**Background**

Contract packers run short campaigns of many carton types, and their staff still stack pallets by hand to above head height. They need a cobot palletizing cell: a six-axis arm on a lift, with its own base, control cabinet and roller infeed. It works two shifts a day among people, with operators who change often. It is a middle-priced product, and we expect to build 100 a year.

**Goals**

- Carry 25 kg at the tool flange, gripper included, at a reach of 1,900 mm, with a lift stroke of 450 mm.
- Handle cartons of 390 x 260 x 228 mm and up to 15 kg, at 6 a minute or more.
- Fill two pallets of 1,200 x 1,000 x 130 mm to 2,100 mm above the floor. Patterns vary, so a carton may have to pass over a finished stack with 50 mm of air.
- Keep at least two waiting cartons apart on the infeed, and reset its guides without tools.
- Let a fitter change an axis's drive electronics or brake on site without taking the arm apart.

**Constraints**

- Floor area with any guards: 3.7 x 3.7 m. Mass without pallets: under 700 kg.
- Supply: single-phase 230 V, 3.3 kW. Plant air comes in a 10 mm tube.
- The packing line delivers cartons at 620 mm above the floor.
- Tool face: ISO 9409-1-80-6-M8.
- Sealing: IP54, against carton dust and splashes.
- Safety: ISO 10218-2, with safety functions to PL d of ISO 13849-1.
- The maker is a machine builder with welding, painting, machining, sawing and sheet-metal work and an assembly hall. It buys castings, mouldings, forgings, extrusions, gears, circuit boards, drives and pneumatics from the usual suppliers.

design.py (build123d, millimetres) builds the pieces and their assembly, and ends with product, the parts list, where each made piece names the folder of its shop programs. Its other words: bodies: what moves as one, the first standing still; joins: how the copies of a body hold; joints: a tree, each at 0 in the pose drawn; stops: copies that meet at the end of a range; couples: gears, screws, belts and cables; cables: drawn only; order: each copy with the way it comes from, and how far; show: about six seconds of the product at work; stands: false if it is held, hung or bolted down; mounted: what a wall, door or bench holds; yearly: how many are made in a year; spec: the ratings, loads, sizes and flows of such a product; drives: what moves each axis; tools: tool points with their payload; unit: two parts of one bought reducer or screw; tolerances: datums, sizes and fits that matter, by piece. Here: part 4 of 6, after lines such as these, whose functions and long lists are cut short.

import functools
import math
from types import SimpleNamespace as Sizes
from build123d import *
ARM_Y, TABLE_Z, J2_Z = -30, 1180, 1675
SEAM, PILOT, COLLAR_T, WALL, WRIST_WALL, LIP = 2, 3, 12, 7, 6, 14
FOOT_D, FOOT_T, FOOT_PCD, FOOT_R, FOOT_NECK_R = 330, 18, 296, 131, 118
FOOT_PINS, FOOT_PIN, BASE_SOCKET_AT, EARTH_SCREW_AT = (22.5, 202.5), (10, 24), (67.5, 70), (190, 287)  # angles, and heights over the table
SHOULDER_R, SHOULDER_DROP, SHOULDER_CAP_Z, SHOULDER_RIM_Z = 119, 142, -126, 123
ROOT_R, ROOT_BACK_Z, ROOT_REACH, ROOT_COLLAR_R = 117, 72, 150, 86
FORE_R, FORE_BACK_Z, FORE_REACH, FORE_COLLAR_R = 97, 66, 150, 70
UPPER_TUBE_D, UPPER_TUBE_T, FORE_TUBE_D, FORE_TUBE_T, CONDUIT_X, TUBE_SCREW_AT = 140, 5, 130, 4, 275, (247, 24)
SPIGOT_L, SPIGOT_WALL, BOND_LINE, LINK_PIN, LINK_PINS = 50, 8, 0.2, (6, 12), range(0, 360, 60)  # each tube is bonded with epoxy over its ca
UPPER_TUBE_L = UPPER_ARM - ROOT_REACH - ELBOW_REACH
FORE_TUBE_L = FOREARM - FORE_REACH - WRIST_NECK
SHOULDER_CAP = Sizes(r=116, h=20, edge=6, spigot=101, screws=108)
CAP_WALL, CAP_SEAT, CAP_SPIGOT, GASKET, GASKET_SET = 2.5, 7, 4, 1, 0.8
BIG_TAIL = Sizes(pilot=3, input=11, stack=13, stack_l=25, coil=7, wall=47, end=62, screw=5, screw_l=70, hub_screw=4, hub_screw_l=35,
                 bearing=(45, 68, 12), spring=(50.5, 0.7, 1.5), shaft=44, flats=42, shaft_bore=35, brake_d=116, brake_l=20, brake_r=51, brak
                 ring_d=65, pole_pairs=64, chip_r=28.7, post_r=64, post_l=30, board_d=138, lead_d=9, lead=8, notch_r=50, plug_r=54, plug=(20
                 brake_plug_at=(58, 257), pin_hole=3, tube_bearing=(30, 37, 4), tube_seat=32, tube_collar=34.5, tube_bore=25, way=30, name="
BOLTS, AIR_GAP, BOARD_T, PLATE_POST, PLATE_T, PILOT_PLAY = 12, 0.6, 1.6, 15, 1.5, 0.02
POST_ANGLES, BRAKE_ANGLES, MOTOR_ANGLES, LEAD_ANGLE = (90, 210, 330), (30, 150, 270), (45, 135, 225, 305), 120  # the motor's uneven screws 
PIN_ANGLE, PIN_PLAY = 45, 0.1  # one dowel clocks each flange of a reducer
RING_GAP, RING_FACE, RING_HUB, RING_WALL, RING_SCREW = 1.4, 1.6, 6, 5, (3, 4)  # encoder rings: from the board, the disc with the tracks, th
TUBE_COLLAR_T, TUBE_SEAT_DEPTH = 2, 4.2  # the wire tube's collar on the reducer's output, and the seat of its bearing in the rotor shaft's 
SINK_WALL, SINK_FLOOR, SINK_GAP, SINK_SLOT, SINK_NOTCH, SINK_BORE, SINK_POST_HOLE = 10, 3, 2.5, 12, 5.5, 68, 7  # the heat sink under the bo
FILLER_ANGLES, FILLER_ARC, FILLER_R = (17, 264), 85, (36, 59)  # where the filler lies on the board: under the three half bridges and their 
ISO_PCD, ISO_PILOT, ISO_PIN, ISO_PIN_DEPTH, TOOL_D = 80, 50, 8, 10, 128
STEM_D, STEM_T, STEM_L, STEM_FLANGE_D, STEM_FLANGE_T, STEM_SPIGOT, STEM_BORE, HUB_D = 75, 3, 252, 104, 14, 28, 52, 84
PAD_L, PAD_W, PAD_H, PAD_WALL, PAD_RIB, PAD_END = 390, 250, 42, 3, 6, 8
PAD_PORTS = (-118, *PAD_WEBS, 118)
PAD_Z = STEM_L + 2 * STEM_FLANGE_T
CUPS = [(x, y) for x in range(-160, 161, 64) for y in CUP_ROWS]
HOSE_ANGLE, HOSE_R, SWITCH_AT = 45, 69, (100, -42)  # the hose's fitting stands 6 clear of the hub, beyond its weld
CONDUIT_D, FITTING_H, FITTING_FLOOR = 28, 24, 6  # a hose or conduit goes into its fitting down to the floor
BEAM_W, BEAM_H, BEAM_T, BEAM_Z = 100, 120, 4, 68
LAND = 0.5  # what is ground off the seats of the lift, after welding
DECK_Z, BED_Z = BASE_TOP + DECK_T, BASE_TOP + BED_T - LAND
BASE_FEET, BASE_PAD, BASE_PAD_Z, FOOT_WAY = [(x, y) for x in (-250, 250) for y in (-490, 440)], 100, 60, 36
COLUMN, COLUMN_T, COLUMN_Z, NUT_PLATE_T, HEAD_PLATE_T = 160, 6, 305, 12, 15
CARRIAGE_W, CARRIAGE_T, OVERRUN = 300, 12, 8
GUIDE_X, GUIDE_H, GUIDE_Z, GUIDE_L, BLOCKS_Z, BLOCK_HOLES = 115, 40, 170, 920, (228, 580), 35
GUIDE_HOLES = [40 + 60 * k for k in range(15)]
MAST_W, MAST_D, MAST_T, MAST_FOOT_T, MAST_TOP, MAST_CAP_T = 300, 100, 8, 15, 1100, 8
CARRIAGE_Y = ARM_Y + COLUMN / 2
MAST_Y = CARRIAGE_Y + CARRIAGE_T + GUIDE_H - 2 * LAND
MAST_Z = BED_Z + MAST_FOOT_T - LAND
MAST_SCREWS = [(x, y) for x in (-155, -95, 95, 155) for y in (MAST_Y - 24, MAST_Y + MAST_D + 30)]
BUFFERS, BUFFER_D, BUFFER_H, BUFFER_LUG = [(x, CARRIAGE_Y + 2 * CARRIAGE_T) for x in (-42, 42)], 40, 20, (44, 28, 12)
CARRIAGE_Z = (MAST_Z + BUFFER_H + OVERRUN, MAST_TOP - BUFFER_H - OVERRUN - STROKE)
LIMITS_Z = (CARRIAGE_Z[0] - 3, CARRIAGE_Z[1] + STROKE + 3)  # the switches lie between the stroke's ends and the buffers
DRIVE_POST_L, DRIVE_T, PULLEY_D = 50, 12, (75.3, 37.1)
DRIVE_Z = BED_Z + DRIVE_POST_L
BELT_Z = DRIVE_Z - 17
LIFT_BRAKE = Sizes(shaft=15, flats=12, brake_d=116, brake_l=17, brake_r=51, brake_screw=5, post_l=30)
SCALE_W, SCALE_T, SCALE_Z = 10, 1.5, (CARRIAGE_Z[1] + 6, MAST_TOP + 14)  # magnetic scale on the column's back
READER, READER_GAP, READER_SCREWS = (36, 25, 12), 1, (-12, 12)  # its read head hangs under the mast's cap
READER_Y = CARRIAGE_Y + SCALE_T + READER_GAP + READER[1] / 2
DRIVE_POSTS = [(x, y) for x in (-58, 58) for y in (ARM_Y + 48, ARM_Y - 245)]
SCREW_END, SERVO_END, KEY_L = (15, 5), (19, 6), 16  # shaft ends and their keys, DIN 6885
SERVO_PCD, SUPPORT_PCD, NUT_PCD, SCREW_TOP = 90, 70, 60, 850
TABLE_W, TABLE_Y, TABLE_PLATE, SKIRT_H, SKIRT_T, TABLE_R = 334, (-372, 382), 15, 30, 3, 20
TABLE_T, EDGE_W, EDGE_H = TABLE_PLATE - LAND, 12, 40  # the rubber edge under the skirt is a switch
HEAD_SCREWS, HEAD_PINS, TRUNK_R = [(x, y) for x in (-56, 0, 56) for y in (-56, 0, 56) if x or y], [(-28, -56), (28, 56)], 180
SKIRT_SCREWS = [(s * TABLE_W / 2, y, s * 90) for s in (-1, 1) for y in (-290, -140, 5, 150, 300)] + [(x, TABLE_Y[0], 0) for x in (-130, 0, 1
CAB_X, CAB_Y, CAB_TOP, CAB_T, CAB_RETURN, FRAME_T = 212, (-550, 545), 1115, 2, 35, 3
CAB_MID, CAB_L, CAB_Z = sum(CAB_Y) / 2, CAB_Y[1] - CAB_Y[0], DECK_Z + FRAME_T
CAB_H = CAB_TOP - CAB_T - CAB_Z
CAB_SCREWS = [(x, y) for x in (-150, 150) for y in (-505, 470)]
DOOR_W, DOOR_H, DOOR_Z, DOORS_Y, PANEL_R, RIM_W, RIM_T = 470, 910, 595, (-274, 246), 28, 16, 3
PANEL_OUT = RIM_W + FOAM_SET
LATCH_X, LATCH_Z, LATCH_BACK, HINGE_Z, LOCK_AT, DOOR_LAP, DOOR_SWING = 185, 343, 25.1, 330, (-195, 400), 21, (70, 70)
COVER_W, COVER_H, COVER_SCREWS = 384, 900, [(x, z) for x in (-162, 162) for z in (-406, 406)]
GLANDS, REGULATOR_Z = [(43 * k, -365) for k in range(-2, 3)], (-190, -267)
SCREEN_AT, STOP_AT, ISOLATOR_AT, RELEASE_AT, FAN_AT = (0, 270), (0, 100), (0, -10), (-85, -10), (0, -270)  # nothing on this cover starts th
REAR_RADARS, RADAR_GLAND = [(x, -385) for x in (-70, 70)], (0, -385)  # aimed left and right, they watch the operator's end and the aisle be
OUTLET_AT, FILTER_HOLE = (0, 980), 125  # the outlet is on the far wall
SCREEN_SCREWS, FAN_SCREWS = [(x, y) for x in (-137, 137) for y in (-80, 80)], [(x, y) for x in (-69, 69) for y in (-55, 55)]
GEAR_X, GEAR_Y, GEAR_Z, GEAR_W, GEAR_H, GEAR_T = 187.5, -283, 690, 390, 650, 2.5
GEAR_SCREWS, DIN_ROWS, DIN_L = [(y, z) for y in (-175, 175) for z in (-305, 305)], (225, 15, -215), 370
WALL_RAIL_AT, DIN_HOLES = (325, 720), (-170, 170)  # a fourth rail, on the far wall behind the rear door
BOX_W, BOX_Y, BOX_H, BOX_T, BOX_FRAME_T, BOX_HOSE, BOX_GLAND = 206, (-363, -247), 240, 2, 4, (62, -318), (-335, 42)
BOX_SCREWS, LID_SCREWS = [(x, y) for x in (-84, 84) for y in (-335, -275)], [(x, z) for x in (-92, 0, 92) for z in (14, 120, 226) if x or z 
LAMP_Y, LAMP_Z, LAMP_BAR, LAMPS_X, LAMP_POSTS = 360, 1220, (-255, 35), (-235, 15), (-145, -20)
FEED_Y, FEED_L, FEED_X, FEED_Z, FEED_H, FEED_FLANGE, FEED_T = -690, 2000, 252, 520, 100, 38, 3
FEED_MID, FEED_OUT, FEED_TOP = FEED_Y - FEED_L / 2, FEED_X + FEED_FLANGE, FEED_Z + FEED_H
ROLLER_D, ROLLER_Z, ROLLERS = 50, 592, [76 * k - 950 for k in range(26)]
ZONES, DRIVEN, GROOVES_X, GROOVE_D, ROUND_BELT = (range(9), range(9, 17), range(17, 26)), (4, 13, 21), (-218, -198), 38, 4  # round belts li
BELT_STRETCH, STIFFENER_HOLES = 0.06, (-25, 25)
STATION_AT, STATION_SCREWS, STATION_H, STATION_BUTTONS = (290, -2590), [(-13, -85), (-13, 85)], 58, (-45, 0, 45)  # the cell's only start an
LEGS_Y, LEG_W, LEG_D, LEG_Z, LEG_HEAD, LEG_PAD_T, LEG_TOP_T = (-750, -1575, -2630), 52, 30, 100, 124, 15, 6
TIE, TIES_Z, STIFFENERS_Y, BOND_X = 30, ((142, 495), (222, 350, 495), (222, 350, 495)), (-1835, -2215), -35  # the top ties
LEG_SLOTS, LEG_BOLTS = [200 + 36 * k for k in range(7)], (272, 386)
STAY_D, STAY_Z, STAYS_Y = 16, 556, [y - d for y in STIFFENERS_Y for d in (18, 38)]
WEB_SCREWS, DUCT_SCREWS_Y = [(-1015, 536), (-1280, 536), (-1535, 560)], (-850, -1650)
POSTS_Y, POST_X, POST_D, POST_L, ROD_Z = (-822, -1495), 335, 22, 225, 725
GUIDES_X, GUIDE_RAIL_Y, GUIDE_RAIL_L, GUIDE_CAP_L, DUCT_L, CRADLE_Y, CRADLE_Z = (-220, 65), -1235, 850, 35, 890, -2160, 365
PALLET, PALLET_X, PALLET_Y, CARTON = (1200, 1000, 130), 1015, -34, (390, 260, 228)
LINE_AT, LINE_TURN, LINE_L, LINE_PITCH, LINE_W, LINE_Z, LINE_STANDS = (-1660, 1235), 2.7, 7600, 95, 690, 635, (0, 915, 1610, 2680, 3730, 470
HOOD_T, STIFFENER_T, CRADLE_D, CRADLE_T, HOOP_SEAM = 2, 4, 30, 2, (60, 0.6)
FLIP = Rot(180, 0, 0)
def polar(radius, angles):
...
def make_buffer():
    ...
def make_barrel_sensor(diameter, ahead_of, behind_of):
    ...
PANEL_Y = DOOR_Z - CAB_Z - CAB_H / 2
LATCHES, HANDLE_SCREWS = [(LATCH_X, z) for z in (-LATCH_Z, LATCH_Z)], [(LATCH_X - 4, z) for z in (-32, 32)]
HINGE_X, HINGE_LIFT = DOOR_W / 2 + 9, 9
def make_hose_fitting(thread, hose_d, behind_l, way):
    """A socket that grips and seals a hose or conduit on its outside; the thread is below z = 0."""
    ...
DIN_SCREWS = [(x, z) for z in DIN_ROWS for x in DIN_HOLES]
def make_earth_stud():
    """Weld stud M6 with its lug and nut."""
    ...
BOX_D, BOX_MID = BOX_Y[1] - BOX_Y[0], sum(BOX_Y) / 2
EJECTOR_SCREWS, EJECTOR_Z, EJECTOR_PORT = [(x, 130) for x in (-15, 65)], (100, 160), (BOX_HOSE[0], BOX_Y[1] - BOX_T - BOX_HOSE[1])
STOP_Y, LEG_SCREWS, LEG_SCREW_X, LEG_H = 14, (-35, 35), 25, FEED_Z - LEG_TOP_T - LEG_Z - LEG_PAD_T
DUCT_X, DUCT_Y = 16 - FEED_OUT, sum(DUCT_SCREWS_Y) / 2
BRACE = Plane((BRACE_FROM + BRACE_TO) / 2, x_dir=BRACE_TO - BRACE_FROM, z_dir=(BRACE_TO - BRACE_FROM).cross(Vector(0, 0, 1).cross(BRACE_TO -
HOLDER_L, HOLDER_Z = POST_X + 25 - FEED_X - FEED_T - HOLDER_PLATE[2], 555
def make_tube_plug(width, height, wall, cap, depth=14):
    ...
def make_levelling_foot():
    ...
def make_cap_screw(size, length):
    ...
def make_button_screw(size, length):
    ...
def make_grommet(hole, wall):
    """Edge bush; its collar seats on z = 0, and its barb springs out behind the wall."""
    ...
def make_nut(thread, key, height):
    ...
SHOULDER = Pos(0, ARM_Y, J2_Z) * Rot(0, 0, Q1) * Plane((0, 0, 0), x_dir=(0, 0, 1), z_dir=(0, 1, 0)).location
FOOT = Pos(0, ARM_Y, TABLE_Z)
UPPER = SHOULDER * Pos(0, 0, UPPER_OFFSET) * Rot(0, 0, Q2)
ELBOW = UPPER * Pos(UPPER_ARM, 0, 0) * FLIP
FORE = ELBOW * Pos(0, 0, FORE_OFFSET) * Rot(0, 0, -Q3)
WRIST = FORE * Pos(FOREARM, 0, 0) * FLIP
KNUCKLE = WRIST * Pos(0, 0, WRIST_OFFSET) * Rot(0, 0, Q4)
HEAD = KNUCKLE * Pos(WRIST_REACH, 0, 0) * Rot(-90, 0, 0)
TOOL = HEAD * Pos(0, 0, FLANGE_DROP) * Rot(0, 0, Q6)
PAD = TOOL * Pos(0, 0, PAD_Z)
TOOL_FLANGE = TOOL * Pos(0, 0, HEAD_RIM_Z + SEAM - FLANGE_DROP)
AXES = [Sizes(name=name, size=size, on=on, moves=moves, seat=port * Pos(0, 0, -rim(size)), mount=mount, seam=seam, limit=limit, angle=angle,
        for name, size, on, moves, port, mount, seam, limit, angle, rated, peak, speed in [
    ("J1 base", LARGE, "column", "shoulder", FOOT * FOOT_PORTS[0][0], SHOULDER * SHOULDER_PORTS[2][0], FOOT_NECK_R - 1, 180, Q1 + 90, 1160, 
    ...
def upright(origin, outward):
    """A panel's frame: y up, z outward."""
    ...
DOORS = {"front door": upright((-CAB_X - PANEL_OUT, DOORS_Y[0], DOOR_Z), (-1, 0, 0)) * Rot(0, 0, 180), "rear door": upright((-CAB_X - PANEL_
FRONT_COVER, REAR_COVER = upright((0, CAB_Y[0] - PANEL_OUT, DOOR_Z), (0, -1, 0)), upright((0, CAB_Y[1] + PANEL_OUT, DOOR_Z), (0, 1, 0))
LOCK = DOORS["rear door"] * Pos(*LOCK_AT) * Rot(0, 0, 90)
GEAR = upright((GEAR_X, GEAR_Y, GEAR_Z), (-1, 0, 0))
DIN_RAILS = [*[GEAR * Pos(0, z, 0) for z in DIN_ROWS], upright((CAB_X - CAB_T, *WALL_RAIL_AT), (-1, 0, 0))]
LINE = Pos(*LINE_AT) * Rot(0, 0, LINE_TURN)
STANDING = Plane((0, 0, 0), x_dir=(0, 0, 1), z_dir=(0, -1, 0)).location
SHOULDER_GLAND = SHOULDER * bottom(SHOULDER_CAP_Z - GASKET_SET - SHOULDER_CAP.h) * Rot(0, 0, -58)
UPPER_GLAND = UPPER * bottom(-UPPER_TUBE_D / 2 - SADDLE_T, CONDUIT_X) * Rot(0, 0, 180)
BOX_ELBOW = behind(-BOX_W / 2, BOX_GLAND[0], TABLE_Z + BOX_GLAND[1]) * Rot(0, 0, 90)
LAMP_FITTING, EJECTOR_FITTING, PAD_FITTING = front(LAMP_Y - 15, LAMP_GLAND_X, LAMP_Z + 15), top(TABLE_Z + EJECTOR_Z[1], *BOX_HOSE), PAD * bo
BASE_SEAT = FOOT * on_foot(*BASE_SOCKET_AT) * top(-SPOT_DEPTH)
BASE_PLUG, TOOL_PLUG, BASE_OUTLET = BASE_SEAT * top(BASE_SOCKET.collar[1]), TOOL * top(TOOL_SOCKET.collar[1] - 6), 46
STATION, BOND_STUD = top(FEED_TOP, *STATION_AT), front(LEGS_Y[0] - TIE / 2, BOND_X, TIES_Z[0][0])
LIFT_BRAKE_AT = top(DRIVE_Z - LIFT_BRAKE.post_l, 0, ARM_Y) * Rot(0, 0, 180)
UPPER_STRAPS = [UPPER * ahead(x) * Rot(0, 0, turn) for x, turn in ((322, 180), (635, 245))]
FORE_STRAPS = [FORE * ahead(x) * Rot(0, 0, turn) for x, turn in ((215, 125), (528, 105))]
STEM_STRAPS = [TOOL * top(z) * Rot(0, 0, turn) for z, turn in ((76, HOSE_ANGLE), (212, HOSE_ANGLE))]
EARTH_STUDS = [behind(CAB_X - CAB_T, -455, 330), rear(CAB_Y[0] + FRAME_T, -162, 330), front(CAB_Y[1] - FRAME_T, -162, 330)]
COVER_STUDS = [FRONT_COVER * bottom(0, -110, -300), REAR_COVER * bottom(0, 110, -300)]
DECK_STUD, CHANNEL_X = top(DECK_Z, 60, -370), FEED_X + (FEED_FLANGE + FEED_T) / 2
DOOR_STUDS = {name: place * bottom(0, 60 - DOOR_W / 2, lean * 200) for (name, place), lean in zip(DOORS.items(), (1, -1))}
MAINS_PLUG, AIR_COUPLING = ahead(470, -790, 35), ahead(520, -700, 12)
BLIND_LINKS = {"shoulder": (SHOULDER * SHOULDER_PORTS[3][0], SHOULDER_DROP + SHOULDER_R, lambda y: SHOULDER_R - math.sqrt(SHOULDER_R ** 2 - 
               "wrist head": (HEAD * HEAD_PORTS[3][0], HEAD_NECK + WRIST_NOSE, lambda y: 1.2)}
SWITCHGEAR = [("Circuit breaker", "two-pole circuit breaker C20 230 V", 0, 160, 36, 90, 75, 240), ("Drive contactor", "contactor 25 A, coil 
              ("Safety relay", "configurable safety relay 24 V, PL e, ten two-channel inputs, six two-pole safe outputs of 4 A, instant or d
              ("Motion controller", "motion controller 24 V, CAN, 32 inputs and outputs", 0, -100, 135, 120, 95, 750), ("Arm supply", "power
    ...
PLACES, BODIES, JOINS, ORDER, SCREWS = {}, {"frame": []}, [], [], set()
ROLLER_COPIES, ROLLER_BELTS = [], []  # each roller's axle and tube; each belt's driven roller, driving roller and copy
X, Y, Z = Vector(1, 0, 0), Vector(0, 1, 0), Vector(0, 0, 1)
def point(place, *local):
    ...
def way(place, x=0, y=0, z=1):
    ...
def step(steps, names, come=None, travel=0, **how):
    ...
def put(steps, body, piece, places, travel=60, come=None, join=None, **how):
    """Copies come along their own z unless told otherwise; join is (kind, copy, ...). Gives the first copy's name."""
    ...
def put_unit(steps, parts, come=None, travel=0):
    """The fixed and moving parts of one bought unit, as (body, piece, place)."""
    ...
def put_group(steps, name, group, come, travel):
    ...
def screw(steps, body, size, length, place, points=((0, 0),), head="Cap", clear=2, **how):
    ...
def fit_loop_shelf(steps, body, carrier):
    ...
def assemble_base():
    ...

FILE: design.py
def assemble_lift():
    mast = []
    foot = put(mast, "frame", "Mast foot", Pos(0, 0, BED_Z))
    tube = put(mast, "frame", "Mast", Pos(0, MAST_Y + MAST_D / 2, (MAST_Z + MAST_TOP) / 2) * STANDING, 30, Z, ("weld", foot))
    put(mast, "frame", "Mast cap", Pos(0, 0, MAST_TOP), join=("weld", tube))
    put(mast, "frame", "Grommet 25x8", rear(MAST_Y + MAST_D, 0, (MAST_Z + MAST_TOP) / 2), 20, join=("press", tube))
    put_group(ORDER, "mast", mast, Z, 40)
    screw(ORDER, "frame", 12, 30, top(MAST_Z), MAST_SCREWS)
    put(ORDER, "frame", "Lift buffer", [top(MAST_Z, *p) for p in BUFFERS] + [bottom(MAST_TOP, *p) for p in BUFFERS], 12)
    put(ORDER, "frame", "Lift read head", bottom(MAST_TOP, 0, READER_Y), 20)
    screw(ORDER, "frame", 4, 20, bottom(MAST_TOP - READER[2], 0, READER_Y), [(x, 0) for x in READER_SCREWS], "Button")
    put(ORDER, "frame", "Lift limit switch", [front(MAST_Y, 0, z) for z in LIMITS_Z], 30)
    put(ORDER, "frame", "Panel nut M12", [front(MAST_Y, 0, z) for z in LIMITS_Z], 45)
    for x in (-GUIDE_X, GUIDE_X):
        put(ORDER, "frame", "Guide rail", front(MAST_Y + LAND, x, GUIDE_Z))
        screw(ORDER, "frame", 6, 20, front(MAST_Y + LAND - 13, x, GUIDE_Z), [(0, y) for y in GUIDE_HOLES])
        for z in BLOCKS_Z:
            put(ORDER, "column", "Guide block", front(MAST_Y + LAND, x, z), MAST_TOP + 60 - z, Z)

    lift, seat, nut_z = [], DRIVE_Z + DRIVE_T, COLUMN_Z - NUT_PLATE_T + LAND
    tube = put(lift, "column", "Lift column", Pos(0, ARM_Y, COLUMN_Z + COLUMN_L / 2) * STANDING)
    put(lift, "column", "Nut plate", Pos(0, ARM_Y, nut_z), 30, -Z, ("weld", tube))
    put(lift, "column", "Column head", Pos(0, ARM_Y, COLUMN_Z + COLUMN_L), 30, join=("weld", tube))
    carriage = put(lift, "column", "Carriage plate", front(CARRIAGE_Y + CARRIAGE_T), 30, Y, ("weld", tube))
    lugs = [end(z, x, CARRIAGE_Y + CARRIAGE_T + BUFFER_LUG[1] / 2) for end, z in zip((top, bottom), CARRIAGE_Z) for x, _ in BUFFERS]
    put(lift, "column", "Buffer lug", lugs, 30, Y, ("weld", carriage))
    fit_loop_shelf(lift, "column", tube)
    put(lift, "column", "Grommet 25x6", [front(ARM_Y - COLUMN / 2, 0, z) for z in COLUMN_PORTS] + [rear(ARM_Y + COLUMN / 2, 0, COLUMN_PORTS[1])], 20, join=("press", tube))
    put(lift, "column", "Lift scale", rear(CARRIAGE_Y, 0, sum(SCALE_Z) / 2), 20, join=("glue", tube))
    put_unit(lift, [("lift screw", "Ball screw", Pos(0, ARM_Y, 0)), ("column", "Ball nut", Pos(0, ARM_Y, nut_z))], -Z, 700)
    screw(lift, "column", 8, 20, bottom(nut_z - 12, 0, ARM_Y), polar(NUT_PCD / 2, 6))
    put(support := [], "frame", "Drive plate", Pos(0, 0, DRIVE_Z))
    put_unit(support, [("frame", "Screw bearing unit", top(seat, 0, ARM_Y)), ("lift screw", "Screw bearing sleeve", top(seat, 0, ARM_Y))], Z, 30)
    screw(support, "frame", 6, 30, top(seat + 22, 0, ARM_Y), polar(SUPPORT_PCD / 2, CORNERS))
    put_group(lift, "screw support", support, -Z, 120)
    put(lift, "lift screw", "Screw lock nut", bottom(seat, 0, ARM_Y))
    put_unit(lift, [("frame", "Lift servo motor", top(seat, 0, SERVO_Y)), ("lift motor", "Lift servo shaft", top(seat, 0, SERVO_Y))], Z, 60)
    screw(lift, "frame", 5, 25, top(seat + 8, 0, SERVO_Y), polar(SERVO_PCD / 2, CORNERS))
    put(lift, "frame", "Nut M5", [bottom(DRIVE_Z, *p) for p in SERVO_SLOTS], 20)
    for body, name, y, (shaft, _) in (("lift screw", "Screw", ARM_Y, SCREW_END), ("lift motor", "Motor", SERVO_Y, SERVO_END)):
        put(lift, body, f"{name} key", top(BELT_Z, 0, y), 20, X)
        put(lift, body, f"{name} pulley", top(BELT_Z, 0, y), 45, -Z)
        put(lift, body, "Set screw", front(y - shaft / 2 - 5, 0, BELT_Z), 30)
    put(lift, "frame", "Lift belt", top(BELT_Z, 0, ARM_Y), in_place="wound")  # endless: it goes on together with the motor's pulley, and the motor is then slid outward
    put(lift, "frame", "Brake spacer", [LIFT_BRAKE_AT * Pos(*p) for p in polar(LIFT_BRAKE.brake_r, BRAKE_ANGLES)], 50, -Z)
    put_unit(lift, [("frame", "Lift brake", LIFT_BRAKE_AT), ("lift screw", "Lift brake disc", LIFT_BRAKE_AT)], -Z, 30)
    for head in (LIFT_BRAKE_AT * top(LIFT_BRAKE.post_l + DRIVE_T, *p) for p in polar(LIFT_BRAKE.brake_r, BRAKE_ANGLES)):  # from above, where a key reaches them in the machine
        screw(lift, "frame", LIFT_BRAKE.brake_screw, 50, head, path=[Z * 52, X * (150 if head.position.X > 1 else -150)])
    ORDER.extend([{"group": "lift", "steps": lift}, {"put": ["@lift"], "path": [[0, -38, 0], [0, 0, 1000]]}])
    screw(ORDER, "column", 6, 20, front(CARRIAGE_Y), [(s * GUIDE_X + x, z + y) for s in (-1, 1) for z in BLOCKS_Z for x, y in BLOCK_SCREWS])
    for x, y in DRIVE_POSTS:
        put(ORDER, "frame", "Drive spacer", top(BED_Z, x, y), 40, X * math.copysign(1, x))
    screw(ORDER, "frame", 10, 75, top(seat), DRIVE_POSTS)


def fit_device(steps, piece, cover, points, nut, body="frame"):
    put(steps, body, piece, [cover * top(CAB_T, *p) for p in points], 60)
    put(steps, body, nut, [cover * bottom(0, *p) for p in points], 55)


def put_through_door(steps, piece, place, join=None):
    """Through the rear door's opening, onto the far wall."""
    return put(steps, "frame", piece, place, join=join, path=[X * -110, Y * (DOORS_Y[1] - place.position.Y), X * -360])

def assemble_cabinet():
    shell, middle = [], CAB_Z + CAB_H / 2
    floor = put(shell, "frame", "Cabinet floor", Pos(0, 0, DECK_Z))
    sides = [put(shell, "frame", piece, upright((s * CAB_X, CAB_MID, middle), (s, 0, 0)), 60, join=("weld", floor)) for s, piece in ((-1, "Cabinet door frame"), (1, "Cabinet wall"))]
    ends = []
    for s, y in zip((-1, 1), CAB_Y):
        place = upright((0, y, middle), (0, s, 0))
        ends.append(put(sheet := [], "frame", "Cabinet end", place, join=("weld", floor, *sides)))
        put(sheet, "frame", "Weld nut", [place * bottom(-FRAME_T, x, PANEL_Y + z) for x, z in COVER_SCREWS], 10, join=("weld", ends[-1]))
        put_group(shell, f"cabinet end {len(ends)}", sheet, s * Y, 30)
    put(shell, "frame", "Cabinet roof", Pos(0, 0, CAB_TOP - CAB_T), 30, join=("weld", *sides, *ends))
    hinges = {name: [Pos(*point(place, -HINGE_X, 0, HINGE_LIFT - PANEL_OUT)[:2], DOOR_Z + z) * Rot(0, 0, 90) for z in (-HINGE_Z, HINGE_Z)] for name, place in DOORS.items()}
    put(shell, "frame", "Hinge pin leaf", [p for pair in hinges.values() for p in pair], 30, -X, ("weld", sides[0]))
    for place, panel in zip(EARTH_STUDS, (sides[1], *ends)):
        put(shell, "frame", "Earth stud", place, join=("weld", panel), path=[way(place) * 30, X * -place.position.X, Y * math.copysign(250, place.position.Y)])
    for piece, place, panel in (*(("Door seal", door, sides[0]) for door in DOORS.values()), ("Cover seal", FRONT_COVER, ends[0]), ("Cover seal", REAR_COVER, ends[1])):
        put(shell, "frame", piece, place * top(-PANEL_OUT), 30, join=("glue", panel))
    outlet = upright((CAB_X, *OUTLET_AT), (1, 0, 0))
    put(shell, "frame", "Outlet filter", outlet, 30)
    for x, y in FAN_SCREWS:
        screw(shell, "frame", 4, 8, outlet * bottom(-CAB_T, x, y), head="Button", path=[X * -30, Y * 200, Z * -100, X * -440])
    gear = []
    put(gear, "frame", "Electrical plate", GEAR)
    rails = [put(gear, "frame", "DIN rail", place, 20) for place in DIN_RAILS[:-1]] + [put_through_door(shell, "DIN rail", DIN_RAILS[-1])]
    screw(shell, "frame", 5, 10, DIN_RAILS[-1] * bottom(-CAB_T), [(x, 0) for x in DIN_HOLES], "Button")
    for x in DIN_HOLES:
        put_through_door(shell, "Nut M5", DIN_RAILS[-1] * top(1, x))
    screw(gear, "frame", 5, 10, GEAR * top(1), DIN_SCREWS, "Button")
    put(gear, "frame", "Nut M5", [GEAR * bottom(-GEAR_T, *p) for p in DIN_SCREWS], 15)
    for name, _, row, x, *_ in SWITCHGEAR:
        if row < len(DIN_ROWS):
            put(gear, "frame", name, DIN_RAILS[row] * Pos(x, 0, 0), 20, join=("snap", rails[row]))
        else:
            put_through_door(shell, name, DIN_RAILS[row] * Pos(x, 0, 0), ("snap", rails[row]))
    put(shell, "frame", "Plate spacer", [GEAR * bottom(-GEAR_T, *p) for p in GEAR_SCREWS], 440, -X)
    put_group(shell, "switchgear", gear, -X, 440)
    screw(shell, "frame", 6, 30, GEAR * bottom(GEAR_X - CAB_X), GEAR_SCREWS, "Button")
    put(shell, "frame", "Nut M6", [GEAR * top(0, *p) for p in GEAR_SCREWS], 440)
    put_group(ORDER, "cabinet", shell, Z, 1060)
    for x, y in CAB_SCREWS:
        screw(ORDER, "frame", 6, 12, top(CAB_Z, x, y), head="Button", path=[Z * 80, X * -x / 2, Y * math.copysign(150, y)])

    for name, place in DOORS.items():
        leaf = []
        face = put(leaf, name, name.capitalize(), place)
        frame = put(leaf, name, "Door rim", place, 30, X, ("weld", face))
        put(leaf, name, "Hinge eye leaf", [p * Rot(0, 0, 180 * (name == "rear door")) for p in hinges[name]], 30, -way(place, 1, 0, 0), ("weld", frame))
        put(leaf, name, "Earth stud", DOOR_STUDS[name], 30, join=("weld", face))
        put(leaf, name, "Door handle", place * top(CAB_T, HANDLE_SCREWS[0][0]))
        screw(leaf, name, 4, 8, place * FLIP, HANDLE_SCREWS, "Button")
        latches = {f"{name} latch {k}": place * Pos(*p) for k, p in enumerate(LATCHES, 1)}
        for latch, at in latches.items():
            put_unit(leaf, [(name, "Latch housing", at * top(CAB_T)), (latch, "Latch spindle", at * top(CAB_T))], -X, 40)
            put(leaf, name, "Panel nut M20", at * FLIP, 40)
        if name == "rear door":
            put_unit(leaf, [(name, "Lock housing", LOCK * top(CAB_T)), ("rear door lock", "Lock barrel", LOCK * top(CAB_T))], -X, 40)
            put(leaf, name, "Panel nut M20", LOCK * FLIP, 40)
            latches["rear door lock"] = LOCK
        ORDER.extend([{"group": name, "steps": leaf}, {"put": ["@" + name], "path": [[0, 0, 24.5], [-60, 0, 0]]}])
        for latch, at in latches.items():
            way_in = [X * 30, Z * -100, X * 70, Y * 200] if at is LOCK else [X * 30, Y * (-150 - at.position.Y), X * 70, Y * -480]
            put(ORDER, latch, "Latch tongue", at * top(CAB_T), path=way_in)
            screw(ORDER, latch, 5, 10, at * bottom(CAB_T - LATCH_BACK - 3), head="Button", path=way_in)

    for piece, place, stud in zip(("Front cover", "Control cover"), (FRONT_COVER, REAR_COVER), COVER_STUDS):
        panel = []
        face = put(panel, "frame", piece, place)
        put(panel, "frame", "Cover rim", place, 30, -way(place), ("weld", face))
        put(panel, "frame", "Earth stud", stud, 30, join=("weld", face))
        if place is FRONT_COVER:
            fit_device(panel, "Lead gland", place, GLANDS[0:3:2], "Panel nut M20")
            fit_device(panel, "Twin lead gland", place, GLANDS[1:2], "Panel nut M20")
            fit_device(panel, "Cable gland", place, GLANDS[3:], "Panel nut M20")
            put(panel, "frame", "Air filter regulator", place * Pos(0, sum(REGULATOR_Z) / 2, 0) * Rot(0, 180, 0))
            screw(panel, "frame", 6, 10, place * top(CAB_T), [(0, z) for z in REGULATOR_Z], "Button")
        else:
            for device, at in zip(("Emergency stop button", "Main switch", "Brake release switch"), (STOP_AT, ISOLATOR_AT, RELEASE_AT)):
                fit_device(panel, device, place, [at], "Panel nut M22")
            fit_device(panel, "Twin lead gland", place, [RADAR_GLAND], "Panel nut M20")
            for radar in (place * top(CAB_T, *at) for at in REAR_RADARS):
                put(panel, "frame", "Radar sensor", radar)
                screw(panel, "frame", 4, 10, radar * top(6), [(x, 0) for x, _ in RADAR_SCREWS], "Button")
            for device, at, screws in (("Touchscreen", SCREEN_AT, SCREEN_SCREWS), ("Filter fan", FAN_AT, FAN_SCREWS)):
                put(panel, "frame", device, place * top(CAB_T, *at))
                screw(panel, "frame", 4, 8, place * bottom(0, *at), screws, "Button")
        put_group(ORDER, piece.lower(), panel, way(place), 70)
        put(ORDER, "frame", "Cover screw", [place * top(CAB_T, *p) for p in COVER_SCREWS], 35)
    put(ORDER, "frame", "Mains plug", MAINS_PLUG, 60, Z)
    put(ORDER, "frame", "Air coupling", AIR_COUPLING, 60, Z)


def assemble_table():
    table, deck = [], Pos(0, 0, TABLE_Z - TABLE_T)
    put(ORDER, "column", "Dowel 10x24", [deck * top(-FOOT_PIN[1] / 2, x, ARM_Y + y) for x, y in HEAD_PINS], 20, join=("press", "Column head-1"))
    slab = put(table, "column", "Lift table", deck)
    put(table, "column", "Dowel 10x24", [FOOT * top(-FOOT_PIN[1] / 2, *p) for p in polar(FOOT_PCD / 2, FOOT_PINS)], 20, join=("press", slab))
    put(table, "column", "Table skirt", deck, 70, -Z)
    screw(table, "column", 4, 10, [deck * Pos(x, y, TABLE_T / 2) * Rot(0, 0, turn) * front(-SKIRT_T) for x, y, turn in SKIRT_SCREWS], head="Button")
    put(table, "column", "Switching edge", deck, 50, -Z, ("glue", slab))
    put_group(ORDER, "table", table, Z, 70)
    screw(ORDER, "column", 12, 30, FOOT, HEAD_SCREWS)

    box, face, wall = [], front(BOX_Y[0], 0, TABLE_Z), front(BOX_Y[1], 0, TABLE_Z)
    wrap = put(box, "column", "Vacuum box", Pos(0, BOX_MID, TABLE_Z))
    floor = put(box, "column", "Box floor", Pos(0, BOX_MID, TABLE_Z), 20, -Z, ("weld", wrap))
    put(box, "column", "Box top", Pos(0, BOX_MID, TABLE_Z + BOX_H - BOX_T), 20, join=("weld", wrap))
    put(box, "column", "Box frame", face, 20, join=("weld", wrap))
    put(box, "column", "Grommet 34x2", top(TABLE_Z + BOX_T, 0, BOX_MID), join=("press", floor), path=[Z * 30, Y * -110])
    put(box, "column", "Vacuum ejector", wall * top(BOX_T), 130)
    screw(box, "column", 5, 10, wall * FLIP, mirrored(EJECTOR_SCREWS), "Button")
    put(box, "column", "Hose fitting", EJECTOR_FITTING, 100)
    for piece, nut, at in (("Hose gland", "Panel nut M50", top(TABLE_Z + BOX_H, *BOX_HOSE)), ("Conduit elbow", "Panel nut M25", BOX_ELBOW)):
        put(box, "column", piece, at, 20)
        put(box, "column", nut, at * bottom(-BOX_T), path=[way(at) * -30, X * -at.position.X / 3, Y * -110])
    put_group(ORDER, "vacuum box", box, Z, 30)
    screw(ORDER, "column", 5, 10, top(TABLE_Z + BOX_T), BOX_SCREWS, "Button")
    put(ORDER, "column", "Box lid", face, 20)
    screw(ORDER, "column", 4, 6, face * top(BOX_T), LID_SCREWS, "Button")

    put(ORDER, "column", "Lamp spacer", [top(TABLE_Z, x, LAMP_Y) for x in LAMP_POSTS])
    put(ORDER, "column", "Lamp bar", Pos(sum(LAMP_BAR) / 2, LAMP_Y, LAMP_Z + 15))
    screw(ORDER, "column", 8, 55, top(LAMP_Z + 3), [(x, LAMP_Y) for x in LAMP_POSTS], clear=30)
    put(ORDER, "column", "Lamp bar plug", [top(LAMP_Z + 30, x, LAMP_Y) for x in LAMP_POSTS], 10, join=("press", "Lamp bar-1"))
    put(ORDER, "column", "Bar end plug", [end(x, LAMP_Y, LAMP_Z + 15) for end, x in zip((behind, ahead), LAMP_BAR)], 20, join=("press", "Lamp bar-1"))
    for piece, x in zip(("Green status lamp", "Amber status lamp"), LAMPS_X):
        put(ORDER, "column", piece, top(LAMP_Z + 30, x, LAMP_Y), 10)
    put(ORDER, "column", "Conduit gland", LAMP_FITTING, 10)


def dowel_name(size):
    return "Dowel {}x{}".format(*size.pin)


def assemble_drive(axis, order, housing_copy):
    """One joint's drive, built on the bench and screwed into its housing. Everything behind the motor comes off again with a screwdriver."""
    size, tail, seat, rotor, out = axis.size, axis.size.tail, axis.seat, axis.name + " rotor", way(axis.seat)
    turned = axis.mount * FLIP * Pos(0, 0, PILOT - size.out_z)
    steps, motor = [], []

    def at(distance):
        return seat * top(back(size, distance))

    def fit_ring(body, piece, place, seat_d):
        put(steps, body, f"{tail.name} {piece} encoder ring", place, 15, -out)
        put(steps, body, "Ring set screw", place * ahead(seat_d / 2 + RING_SCREW[1], 0, RING_FACE + RING_HUB / 2), 12)

    axis.reducer = put_unit(steps, [(axis.on, f"{size.name} reducer housing", seat), (axis.moves, f"{size.name} reducer output", turned), (rotor, f"{size.name} reducer input", seat)])
    shaft = put(steps, rotor, f"{size.name} rotor shaft", seat, 10, -out)
    screw(steps, rotor, tail.hub_screw, tail.hub_screw_l, at(tail.stack + tail.stack_l + 2) * FLIP, polar(size.input_pcd / 2, 4))
    magnets = put(steps, rotor, f"{size.name} motor rotor", seat, 90, -out, ("glue", shaft))
    inner, _ = put_unit(steps, [(body, f"{tail.name} tail bearing {ring}", at(tail.wall + tail.bearing[2])) for body, ring in ((rotor, "inner ring"), (axis.on, "outer ring"))], -out, 50)
    JOINS.append([inner, shaft, "press"])
    case = put(motor, axis.on, f"{size.name} motor housing", seat)
    put(motor, axis.on, f"{tail.name} bearing spring", at(tail.wall + tail.bearing[2]), 70)
    axis.motor = [put(motor, axis.on, f"{size.name} motor stator", seat, 60, out, ("glue", case)), magnets]
    put_group(steps, axis.name + " stator", motor, -out, 100)
    screw(steps, axis.on, tail.screw, tail.screw_l, at(tail.end) * FLIP, mirrored(polar(motor_pcd(size) / 2, MOTOR_ANGLES)))
    put_unit(steps, [(axis.on, f"{size.brake[0]} brake", at(tail.end)), (rotor, f"{size.brake[0]} brake disc", at(tail.end))], -out, 40)
    screw(steps, axis.on, tail.brake_screw, tail.brake_screw_l, at(tail.end + tail.brake_l) * FLIP, mirrored(polar(tail.brake_r, BRAKE_ANGLES)))
    tube_seat = at(shaft_end(tail) - TUBE_SEAT_DEPTH + tail.tube_bearing[2])
    outer, inner = put_unit(steps, [(body, f"{tail.name} tube bearing {ring}", tube_seat) for body, ring in ((rotor, "outer ring"), (axis.moves, "inner ring"))], -out, 15)
    JOINS.append([outer, shaft, "press"])
    fit_ring(rotor, "motor", at(board_back(tail) - RING_GAP), tail.flats)
    put(steps, axis.moves, f"{size.name} wire tube", turned, 200, out, ("glue", axis.reducer[1], inner))
    axis.board = at(board_back(tail)) * FLIP
    put(steps, axis.on, f"Standoff M3x{tail.post_l}", [axis.board * top(-tail.post_l, *p) for p in board_holes(tail)], 10)
    if tail is BIG_TAIL:
        sink = put(steps, axis.on, "Arm heat sink", axis.board * top(-tail.post_l), 40)
        screw(steps, axis.on, tail.brake_screw, tail.brake_screw_l, axis.board * top(SINK_SEAT - tail.post_l), mirrored(polar(tail.post_r, BRAKE_ANGLES)))
        put(steps, axis.on, "Gap filler", [axis.board * top(-SINK_GAP) * Rot(0, 0, angle) for angle in FILLER_ANGLES], 20, join=("glue", sink))
    card = put(board := [], axis.on, f"{tail.name} drive board", axis.board)
    for kind, _, place in plugs(tail).values():
        put(board, axis.on, f"{kind} plug", axis.board * place, 10, join=("solder", card))
    put_group(steps, axis.name + " board", board, -out, 30)
    fit_ring(axis.moves, "joint", axis.board * top(BOARD_T + RING_GAP) * Rot(0, 0, -LEAD_ANGLE), tail.tube_bearing[0])
    put(steps, axis.on, f"Standoff M3x{PLATE_POST}", [axis.board * top(BOARD_T, *p) for p in board_holes(tail)], 10)
    guide = put(steps, axis.on, f"{tail.name} cable plate", axis.board * top(BOARD_T + PLATE_POST), 10)
    put(steps, axis.on, f"Grommet {tail.way + 2}x{PLATE_T}", axis.board * top(BOARD_T + PLATE_POST + PLATE_T), 10, join=("press", guide))
    screw(steps, axis.on, 3, 6, axis.board * top(BOARD_T + PLATE_POST + PLATE_T), board_holes(tail), "Button")
    put(order, axis.on, dowel_name(size), seat * top(-size.pin[1] / 2, *polar(size.pcd / 2, [PIN_ANGLE])[0]), 50, join=("press", housing_copy))
    put_group(order, axis.name + " drive", steps, out, 220)
    screw(order, axis.on, size.screw, size.screw_l, seat * top(size.flange_t), polar(size.pcd / 2, BOLTS), clear=30)


def fit_link(axis, housing_copy, root_copy, steps):
    """The seal, then the next link on the reducer's output. The link takes its dowel on the bench, so that no press bears on the reducer's bearings."""
    size = axis.size
    put(ORDER, axis.on, f"{size.name} seam seal", axis.seat * top(rim(size)), 20, join=("glue", housing_copy))
    put(steps, axis.moves, dowel_name(size), axis.mount * top(-PILOT - size.pin[1] / 2, *polar(size.out_pcd / 2, [-PIN_ANGLE])[0]), 20, join=("press", root_copy))
    put_group(ORDER, axis.moves, steps, way(axis.seat), 120)
    floor, circle = axis.mount * bottom(-floor_top(size)), polar(size.out_pcd / 2, BOLTS)
    heads = floor * top(size.washer)
    if size.washer and axis.moves in BLIND_LINKS:  # the shoulder's ring goes in through the open seat of J2
        put(ORDER, axis.moves, f"{size.name} pressure ring", floor, path=[way(floor) * (SHOULDER_DROP - floor_top(size)), way(SHOULDER) * 220])
    elif size.washer:
        put(ORDER, axis.moves, f"{size.name} pressure ring", floor, 160)
    if axis.moves in BLIND_LINKS:
        face, drop, wall = BLIND_LINKS[axis.moves]
        screw(ORDER, axis.moves, size.screw, size.screw_l, heads, circle, clear=drop)
        put(ORDER, axis.moves, f"{size.name} blanking plug", [face * top(-wall(y), x, y) for x, y in circle], 30, join=("press", root_copy))
    else:
        screw(ORDER, axis.moves, size.screw, size.screw_l, heads, circle, clear=160)


def fit_cap(body, name, cap, port):
    put(ORDER, body, f"{name.split()[-1].capitalize()} gasket", port * top((GASKET_SET - GASKET) / 2), 20)
    put(steps := [], body, f"{name} cap", port * top(GASKET_SET))
    if cap is SHOULDER_CAP:
        put(steps, body, "Swivel elbow", SHOULDER_GLAND, 20)
        put(steps, body, "Panel nut M25", SHOULDER_GLAND * bottom(-CAP_WALL), 30)
        put_group(ORDER, "shoulder cap", steps, way(port), 30)
    else:
        step(ORDER, steps[0]["put"], way(port), 30)
    screw(ORDER, body, 4, 16, port * top(GASKET_SET + CAP_SEAT), cap_screws(cap), clear=30)


def assemble_arm():
    foot = put(stand := [], "column", "Arm foot", FOOT)
    put(stand, "column", "Base socket", BASE_SEAT, 20)
    screw(stand, "column", 5, 10, FOOT * on_foot(*EARTH_SCREW_AT), head="Button")
    assemble_drive(AXES[0], stand, foot)  # on the bench, where a hand reaches its plugs through the open foot
    put_group(ORDER, "arm foot", stand, Z, 40)
    screw(ORDER, "column", 12, 30, FOOT * top(FOOT_T), polar(FOOT_PCD / 2, 8))
    put(ORDER, "column", "Base plug", BASE_PLUG, 20)
    shoulder, upper, fore, knuckle, head, flange = [], [], [], [], [], []
    roots = [put(shoulder, "shoulder", "Shoulder housing", SHOULDER)]
    housings = [foot, *roots]
    # A jig holds the two finished castings by their seats, parallel and at their distance, while the epoxy cures; the pins' holes are then reamed through tube and spigot
    for steps, body, root, tube, end, frame, far, reach, size in (
            (upper, "upper arm", "Upper arm root", "Upper arm tube", "Elbow housing", UPPER, ELBOW, ROOT_REACH, (UPPER_TUBE_D, UPPER_TUBE_L)),
            (fore, "forearm", "Forearm root", "Forearm tube", "Wrist housing", FORE, WRIST, FORE_REACH, (FORE_TUBE_D, FORE_TUBE_L))):
        along, pins = way(frame, 1, 0, 0), [frame * ahead(reach) * place * top(-LINK_PIN[1]) for place in link_pins(*size)]
        middle = put(steps, body, tube, frame * ahead(reach))
        ends = [put(steps, body, piece, place, SPIGOT_L + 10, come, ("glue", middle)) for piece, place, come in ((root, frame, -along), (end, far, along))]
        for casting, places in zip(ends, (pins[:len(LINK_PINS)], pins[len(LINK_PINS):])):
            put(steps, body, "Link pin", places, 20, join=("press", middle, casting))
        roots.append(ends[0])
        housings.append(ends[1])
    housings += [put(knuckle, "knuckle", "Wrist knuckle", KNUCKLE), put(head, "wrist head", "Wrist head", HEAD)]
    roots += [*housings[-2:], put(flange, "tool", "Tool flange", TOOL_FLANGE)]
    for axis, housing_copy, root_copy, link in zip(AXES, housings, roots, (shoulder, upper, fore, knuckle, head, flange)):
        if housing_copy != foot:
            assemble_drive(axis, ORDER, housing_copy)
        fit_link(axis, housing_copy, root_copy, link)

    put(ORDER, "upper arm", "Conduit saddle", UPPER_GLAND, 20, join=("glue", "Upper arm tube-1"))
    put(ORDER, "upper arm", "Swivel elbow", UPPER_GLAND, 20)  # it is screwed tight on its seal, and then aimed
    screw(ORDER, "upper arm", 5, 10, UPPER * ahead(TUBE_SCREW_AT[0]) * Rot(0, 0, TUBE_SCREW_AT[1]) * ahead(UPPER_TUBE_D / 2), head="Button")
    for body, piece, frame, ports in (("shoulder", "Shoulder", SHOULDER, SHOULDER_PORTS), ("upper arm", "Rear elbow", UPPER, ROOT_PORTS), ("upper arm", "Rear elbow", ELBOW, ELBOW_PORTS), ("forearm", "Elbow", FORE, FORE_PORTS),
                                      ("forearm", "Wrist", WRIST, WRIST_PORTS), ("knuckle", "Small", KNUCKLE, KNUCKLE_PORTS), ("wrist head", "Wrist", HEAD, HEAD_PORTS)):
        fit_cap(body, piece, ports[1][2], frame * ports[1][0])


def assemble_gripper():
    bolts, lower, down = polar(ISO_PCD / 2, range(30, 360, 60)), PAD * FLIP, way(TOOL)
    put(ORDER, "tool", "Tool dowel", TOOL * top(-ISO_PIN_DEPTH, ISO_PCD / 2), 20, join=("press", "Tool flange-1"))
    put(ORDER, "tool", "Tool socket", TOOL * top(-6), 20, join=("press", "Tool flange-1"))
    put(ORDER, "tool", "Tool plug", TOOL_PLUG, 20)
    put(ORDER, "tool", "Stem flange", TOOL, 20)
    screw(ORDER, "tool", 8, 16, TOOL * top(5.5), bolts, clear=60)
    pad = []
    body = put(pad, "tool", "Gripper body", PAD)
    put(pad, "tool", "Gripper hub", lower, 20, join=("weld", body))
    for end in (PAD * ahead(PAD_L / 2, 0, PAD_H / 2), PAD * behind(-PAD_L / 2, 0, PAD_H / 2)):
        put(pad, "tool", "Gripper gasket", end * top((GASKET_SET - GASKET) / 2), 20)
        put(pad, "tool", "Gripper end", end * top(GASKET_SET), 20)
        screw(pad, "tool", 5, 20, end * top(GASKET_SET + PAD_END), [(0, y) for y in PAD_PORTS], "Button")
    put(pad, "tool", "Suction cup", [PAD * top(PAD_H, *p) for p in CUPS], 10)
    put(pad, "tool", "Hose fitting", PAD_FITTING, 10)
    put(pad, "tool", "Vacuum switch", PAD * bottom(0, *SWITCH_AT), 10)
    put(pad, "tool", "Stem tube", TOOL * top(STEM_FLANGE_T), 40, -down)
    screw(pad, "tool", 6, 10, [TOOL * top(PAD_Z - STEM_FLANGE_T - STEM_SPIGOT / 2) * s for s in STEM_SCREWS], head="Button")
    put_group(ORDER, "gripper", pad, down, 50)
    screw(ORDER, "tool", 6, 10, [TOOL * top(STEM_FLANGE_T + STEM_SPIGOT / 2) * s for s in STEM_SCREWS], head="Button")
    for body, piece, places, tube in (("upper arm", "Upper arm strap", UPPER_STRAPS, "Upper arm tube-1"), ("forearm", "Forearm strap", FORE_STRAPS, "Forearm tube-1"), ("tool", "Stem strap", STEM_STRAPS, "Stem tube-1")):
        put(ORDER, body, piece, places, join=("tie", tube), in_place="tied")


def roller_place(k):
    return ahead(0, FEED_MID + ROLLERS[k], ROLLER_Z)

def assemble_infeed():
    members, racks, holders = {-1: [], 1: []}, [], []
    for (s, member), piece in zip(members.items(), ("Infeed side", "Infeed drive side")):
        side = put(member, "frame", piece, Pos(s * FEED_X, FEED_MID, FEED_Z) * Rot(0, 0, s * 90))
        racks.append(put(member, "frame", "Roller rack", upright((s * FEED_X, FEED_MID, ROLLER_Z), (-s, 0, 0)), 20, join=("weld", side)))
        for place in (front(y, s * CHANNEL_X, FEED_Z + FEED_H / 2) for y in STIFFENERS_Y):
            rib = put(member, "frame", "Side stiffener", place, 50, s * X, ("weld", side))
            if s > 0:
                put(member, "frame", "Grommet 9x4", [place * top(STIFFENER_T, 0, z) for z in STIFFENER_HOLES], 8, join=("press", rib))
        holders += (pair := [Pos(s * POST_X, y, HOLDER_Z) * Rot(0, 0, 90 + s * 90) for y in POSTS_Y])
        for y, place in zip(POSTS_Y, pair):
            foot = put(member, "frame", "Holder plate", upright((s * (FEED_X + FEED_T), y, FEED_Z + FEED_H / 2), (s, 0, 0)), 50, join=("weld", side))
            put(member, "frame", "Post holder", place, 50, s * X, ("weld", foot))
        if s < 0:
            duct = put(member, "frame", "Lead duct", Pos(DUCT_X, DUCT_Y, FEED_TOP + 20) * Rot(0, 0, 90))
            screw(member, "frame", 5, 50, top(FEED_TOP + 40), [(DUCT_X, y) for y in DUCT_SCREWS_Y], "Button")
            put(member, "frame", "Nut M5", [bottom(FEED_TOP - FEED_T, DUCT_X, y) for y in DUCT_SCREWS_Y], path=[Z * -12, X * -60])
            put(member, "frame", "Duct plug", [end(DUCT_Y + k * DUCT_L / 2, DUCT_X, FEED_TOP + 20) * Rot(0, 0, 90) for end, k in ((front, -1), (rear, 1))], 20, join=("press", duct))
            screw(member, "frame", 4, 6, [behind(-FEED_X - FEED_T, y, z) for y, z in WEB_SCREWS], head="Button")

    stands, ties = [], []
    for k, (y, heights) in enumerate(zip(LEGS_Y, TIES_Z)):
        stand, legs, frames = stands if k == 0 else [], {}, [Pos(s * FEED_OUT, y, LEG_Z + LEG_PAD_T) * Rot(0, 0, s * 90) for s in (-1, 1)]
        for s, place in zip((-1, 1), frames):
            legs[s] = put(stand, "frame", "Infeed leg", place, 40, s * X)
            if s < 0:
                rungs = [put(stand, "frame", "Leg tie", Pos(0, y, z), 40, X, ("weld", legs[s])) for z in heights]
            else:
                JOINS.extend([rung, legs[s], "weld"] for rung in rungs)
            put(stand, "frame", "Leg pad", place * top(-LEG_PAD_T), 20, -Z, ("weld", legs[s]))
            crown = put(stand, "frame", "Leg top", place * top(LEG_H), 20, Z, ("weld", legs[s]))
            put(stand, "frame", "Leg head", place * front(0, 0, LEG_H), 20, join=("weld", legs[s], crown))
        bolts = [place * front(0, 0, z - LEG_Z - LEG_PAD_T) for place in frames for z in LEG_BOLTS]
        screw(stand, "frame", 8, 16, bolts, head="Button")
        put(stand, "frame", "Nut M8", [bolt * bottom(-FEED_T) for bolt in bolts], 40)
        ties.append(rungs[0])
        if k == 0:
            put(stand, "frame", "Earth stud", BOND_STUD, 20, join=("weld", ties[0]))
        if k == 1:
            brace = put(stands, "frame", "Leg brace", BRACE, 30, -Y, ("weld", ties[0]))
            JOINS.append([brace, ties[1], "weld"])
            put_group(stands, "middle stand", stand, -Y, 40)
        if k == 2:
            knees = [put(stand, "frame", "Cradle tube", Pos(s * (FEED_OUT - CRADLE_D / 2), CRADLE_Y, FEED_Z - LEG_TOP_T) * Rot(0, 0, -90), 30, Y, ("weld", legs[s])) for s in (-1, 1)]
            put(stand, "frame", "Cradle tie", Pos(0, CRADLE_Y, CRADLE_Z + 85), 40, Y, ("weld", *knees))
            for s, knee in zip((-1, 1), knees):
                place = Pos(s * FEED_OUT, CRADLE_Y, FEED_Z - LEG_TOP_T) * Rot(0, 0, s * 90)
                crown = put(stand, "frame", "Leg top", place, 20, Z, ("weld", knee))
                put(stand, "frame", "Leg head", place * front(0), 20, join=("weld", knee, crown))
            put_group(stands, "end stand", stand, -Y, 40)
    for y in LEGS_Y:
        put(stands, "frame", "Foot lock nut", [bottom(LEG_Z, s * (FEED_OUT - 16), y) for s in (-1, 1)], 20)
        put(stands, "frame", "Levelling foot", [Pos(s * (FEED_OUT - 16), y, 0) for s in (-1, 1)], 40, -Z)
    for s, member in members.items():
        put_group(stands, f"side member {s + 3 >> 1}", member, Z, 60)
        bolts = [(s * (FEED_X + LEG_SCREW_X), y + d) for y in (*LEGS_Y, CRADLE_Y) for d in LEG_SCREWS]
        screw(stands, "frame", 8, 20, [bottom(FEED_Z - LEG_TOP_T, *p) for p in bolts], head="Button", path=[Z * -80, X * s * 140])
        put(stands, "frame", "Nut M8", [top(FEED_Z + FEED_T, *p) for p in bolts[2:]], path=[Z * 14, X * s * 60])
        put(stands, "frame", "Nut M8", [top(FEED_Z + FEED_T, *p) for p in bolts[:2]], path=[Z * 14, X * s * 140])
    put(stands, "frame", "Side stay", [ahead(0, y, STAY_Z) for y in STAYS_Y], 60, -Z)
    screw(stands, "frame", 8, 16, [end(s * (FEED_X + FEED_T), y, STAY_Z) for end, s in ((behind, -1), (ahead, 1)) for y in STAYS_Y], head="Button")
    for k in range(len(ROLLERS)):
        kind = "Motor roller" if k in DRIVEN else "Roller"
        ROLLER_COPIES.append(put_unit(stands, [("frame", f"{kind} axle", roller_place(k)), (f"roller {k + 1}", kind, roller_place(k))], Z, 90))
        JOINS.extend([ROLLER_COPIES[k][0], rack, "rests"] for rack in racks)
    for zone, motor in zip(ZONES, DRIVEN):
        for k in sorted(zone[:-1], key=lambda n: abs(n + 0.5 - motor)):  # the belts are endless, and go over the rollers' ends as these drop in
            belt = put(stands, "frame", "Roller belt", ahead(GROOVES_X[k % 2], FEED_MID + (ROLLERS[k] + ROLLERS[k + 1]) / 2, ROLLER_Z), in_place="wound")
            ROLLER_BELTS.append((*((k, k + 1) if k < motor else (k + 1, k)), belt))
    put(stands, "frame", "End stop", Pos(0, FEED_Y, FEED_TOP))
    for s in (-1, 1):
        at = (s * (FEED_X + LEG_SCREW_X), FEED_Y - STOP_Y)
        screw(stands, "frame", 6, 12, top(FEED_TOP + FEED_T, *at), head="Button")
        put(stands, "frame", "Nut M6", bottom(FEED_TOP - FEED_T, *at), path=[Z * -12, X * s * 60])
    put(stands, "frame", "Carton sensor", front(FEED_Y - 37.5, 0, FEED_TOP + 42), 40, Y)
    put(stands, "frame", "Panel nut M18", rear(FEED_Y - 37.5 + FEED_T, 0, FEED_TOP + 42), 50)
    put(stands, "frame", "Button box", STATION, 20)
    screw(stands, "frame", 4, 10, STATION * top(6), STATION_SCREWS, "Button")
    for piece, y in zip(("Start button", "Reset button", "Emergency stop button"), STATION_BUTTONS):
        put(stands, "frame", piece, STATION * top(STATION_H, 0, y))
    put(stands, "frame", "Guide post", [Pos(h.position.X, h.position.Y, FEED_Z) for h in holders], 70)
    put(stands, "frame", "Clamping knob", [h * behind(-POST_D / 2) for h in holders], 20)
    for s, x, rod in ((-1, GUIDES_X[0], "Short guide rod"), (1, GUIDES_X[1], "Long guide rod")):
        guide = []
        rail = put(guide, "frame", "Carton guide", Pos(x, GUIDE_RAIL_Y, ROD_Z + 8) * Rot(0, 0, 90))
        put(guide, "frame", rod, [(ahead if s > 0 else behind)(x + s * 10, y, ROD_Z) for y in POSTS_Y], 20, join=("weld", rail))
        put(guide, "frame", "Guide plug", [end(GUIDE_RAIL_Y + k * GUIDE_RAIL_L / 2, x, ROD_Z + 8) * Rot(0, 0, 90) for end, k in ((front, -1), (rear, 1))], 20, join=("press", rail))
        put_group(stands, rod.lower(), guide, -s * X, 50)
    put(stands, "frame", "Clamping knob", [Pos(h.position.X, h.position.Y, ROD_Z + 6) for h in holders], 20)
    put_group(ORDER, "infeed", stands, -Y, 200)


def set_out_work():
    long, wide, high = CARTON
    block = [((i + 0.5) * long, (j + 0.5) * wide, 0) for i in range(2) for j in range(2)]
    row = [((i + 0.5) * wide, long / 2, 90) for i in range(3)]
    stacks = {-1: ((-1455, -525), [row + [(x, y + long, turn) for x, y, turn in block], block + [(x, y + 2 * wide, turn) for x, y, turn in row]]), 1: ((440, -130), [row[:2], row[:2]])}
    for s, (corner, layers) in stacks.items():
        below = {put(ORDER, "frame", "Pallet", Pos(s * PALLET_X, PALLET_Y, 0), 300, Z): None}
        for k, layer in enumerate(layers):
            laid = {}
            for x, y, turn in layer:
                half = Vector(wide, long) / 2 if turn else Vector(long, wide) / 2
                under = [name for name, b in below.items() if not b or (abs(b[0] - x) < b[2].X + half.X - 9 and abs(b[1] - y) < b[2].Y + half.Y - 9)]
                laid[put(ORDER, "frame", "Carton", Pos(*corner) * top(PALLET[2] + k * high, x, y) * Rot(0, 0, turn), 240, join=("rests", *under))] = (x, y, half)
            below = laid
    put(ORDER, "frame", "Line conveyor", LINE, 200, Y)
    put(ORDER, "frame", "Line conveyor foot", [LINE * Pos(x, y, 0) for x in LINE_STANDS for y in (-LINE_W / 2, LINE_W / 2)], 30, -Z)


assemble_base()
assemble_lift()
assemble_cabinet()
assemble_table()
assemble_arm()
assemble_gripper()
assemble_infeed()
set_out_work()


def copies(piece, name):
    return [place * piece for place in PLACES[name]]


if __name__ == "__main__":
    assembly = Compound(children=[
        *copies(make_front_beam(), "Front beam"),  # Front beam
        *copies(make_side_beam(), "Side beam"),  # Side beam
        *copies(make_cross_beam(), "Cross beam"),  # Cross beam
        *copies(make_base_pad(), "Base pad"),  # Base pad
        *copies(make_bed_plate(), "Bed plate"),  # Bed plate
        *copies(make_deck(), "Deck"),  # Deck
        *copies(make_nut(6, 11, 5), "Weld nut"),  # Weld nut
        *copies(make_anchor_lug(), "Anchor lug"),  # Anchor lug
        *copies(make_earth_stud(), "Earth stud"),  # Earth stud
        *copies(make_loop_post(), "Loop post"),  # Loop post
        *copies(make_loop_shelf(), "Loop shelf"),  # Loop shelf
        *copies(make_hose_fitting(32, CONDUIT_D, 10, 25), "Loop fitting"),  # Loop fitting
        *copies(make_nut(32, 40, 5), "Panel nut M32"),  # Panel nut M32
        *copies(make_grommet(22, 4), "Grommet 22x4"),  # Grommet 22x4
        *copies(make_grommet(9, 4), "Grommet 9x4"),  # Grommet 9x4
        *copies(make_tube_plug(BEAM_W, BEAM_H, BEAM_T, 5), "Beam plug"),  # Beam plug
        *copies(make_levelling_foot(), "Levelling foot"),  # Levelling foot
        *copies(make_nut(16, 24, 8), "Foot lock nut"),  # Foot lock nut
        *copies(make_blanking_plug(FOOT_WAY), "Deck plug"),  # Deck plug
        *copies(make_pallet_rail(), "Pallet rail"),  # Pallet rail
        *copies(make_slot_nut(), "Slot nut"),  # Slot nut
        *copies(make_rail_bracket(), "Rail bracket"),  # Rail bracket
        *copies(make_button_screw(8, 16), "Button screw M8x16 with nylon patch"),  # Button screw M8x16 with nylon patch
        *copies(make_radar(), "Radar sensor"),  # Radar sensor
        *copies(make_button_screw(4, 10), "Button screw M4x10 with nylon patch"),  # Button screw M4x10 with nylon patch
        *copies(make_radar_hood(), "Radar hood"),  # Radar hood
        *copies(make_button_screw(4, 8), "Button screw M4x8 with nylon patch"),  # Button screw M4x8 with nylon patch
        *copies(make_mast_foot(), "Mast foot"),  # Mast foot
        *copies(make_mast(), "Mast"),  # Mast
        *copies(make_mast_cap(), "Mast cap"),  # Mast cap
        *copies(make_grommet(25, 8), "Grommet 25x8"),  # Grommet 25x8
        *copies(make_cap_screw(12, 30), "Cap screw M12x30"),  # Cap screw M12x30
        *copies(make_buffer(), "Lift buffer"),  # Lift buffer
        *copies(make_barrel_sensor(12, 37, 20), "Lift limit switch"),  # Lift limit switch
        *copies(make_nut(12, 17, 5), "Panel nut M12"),  # Panel nut M12
        *copies(make_guide_rail(), "Guide rail"),  # Guide rail
        *copies(make_cap_screw(6, 20), "Cap screw M6x20"),  # Cap screw M6x20
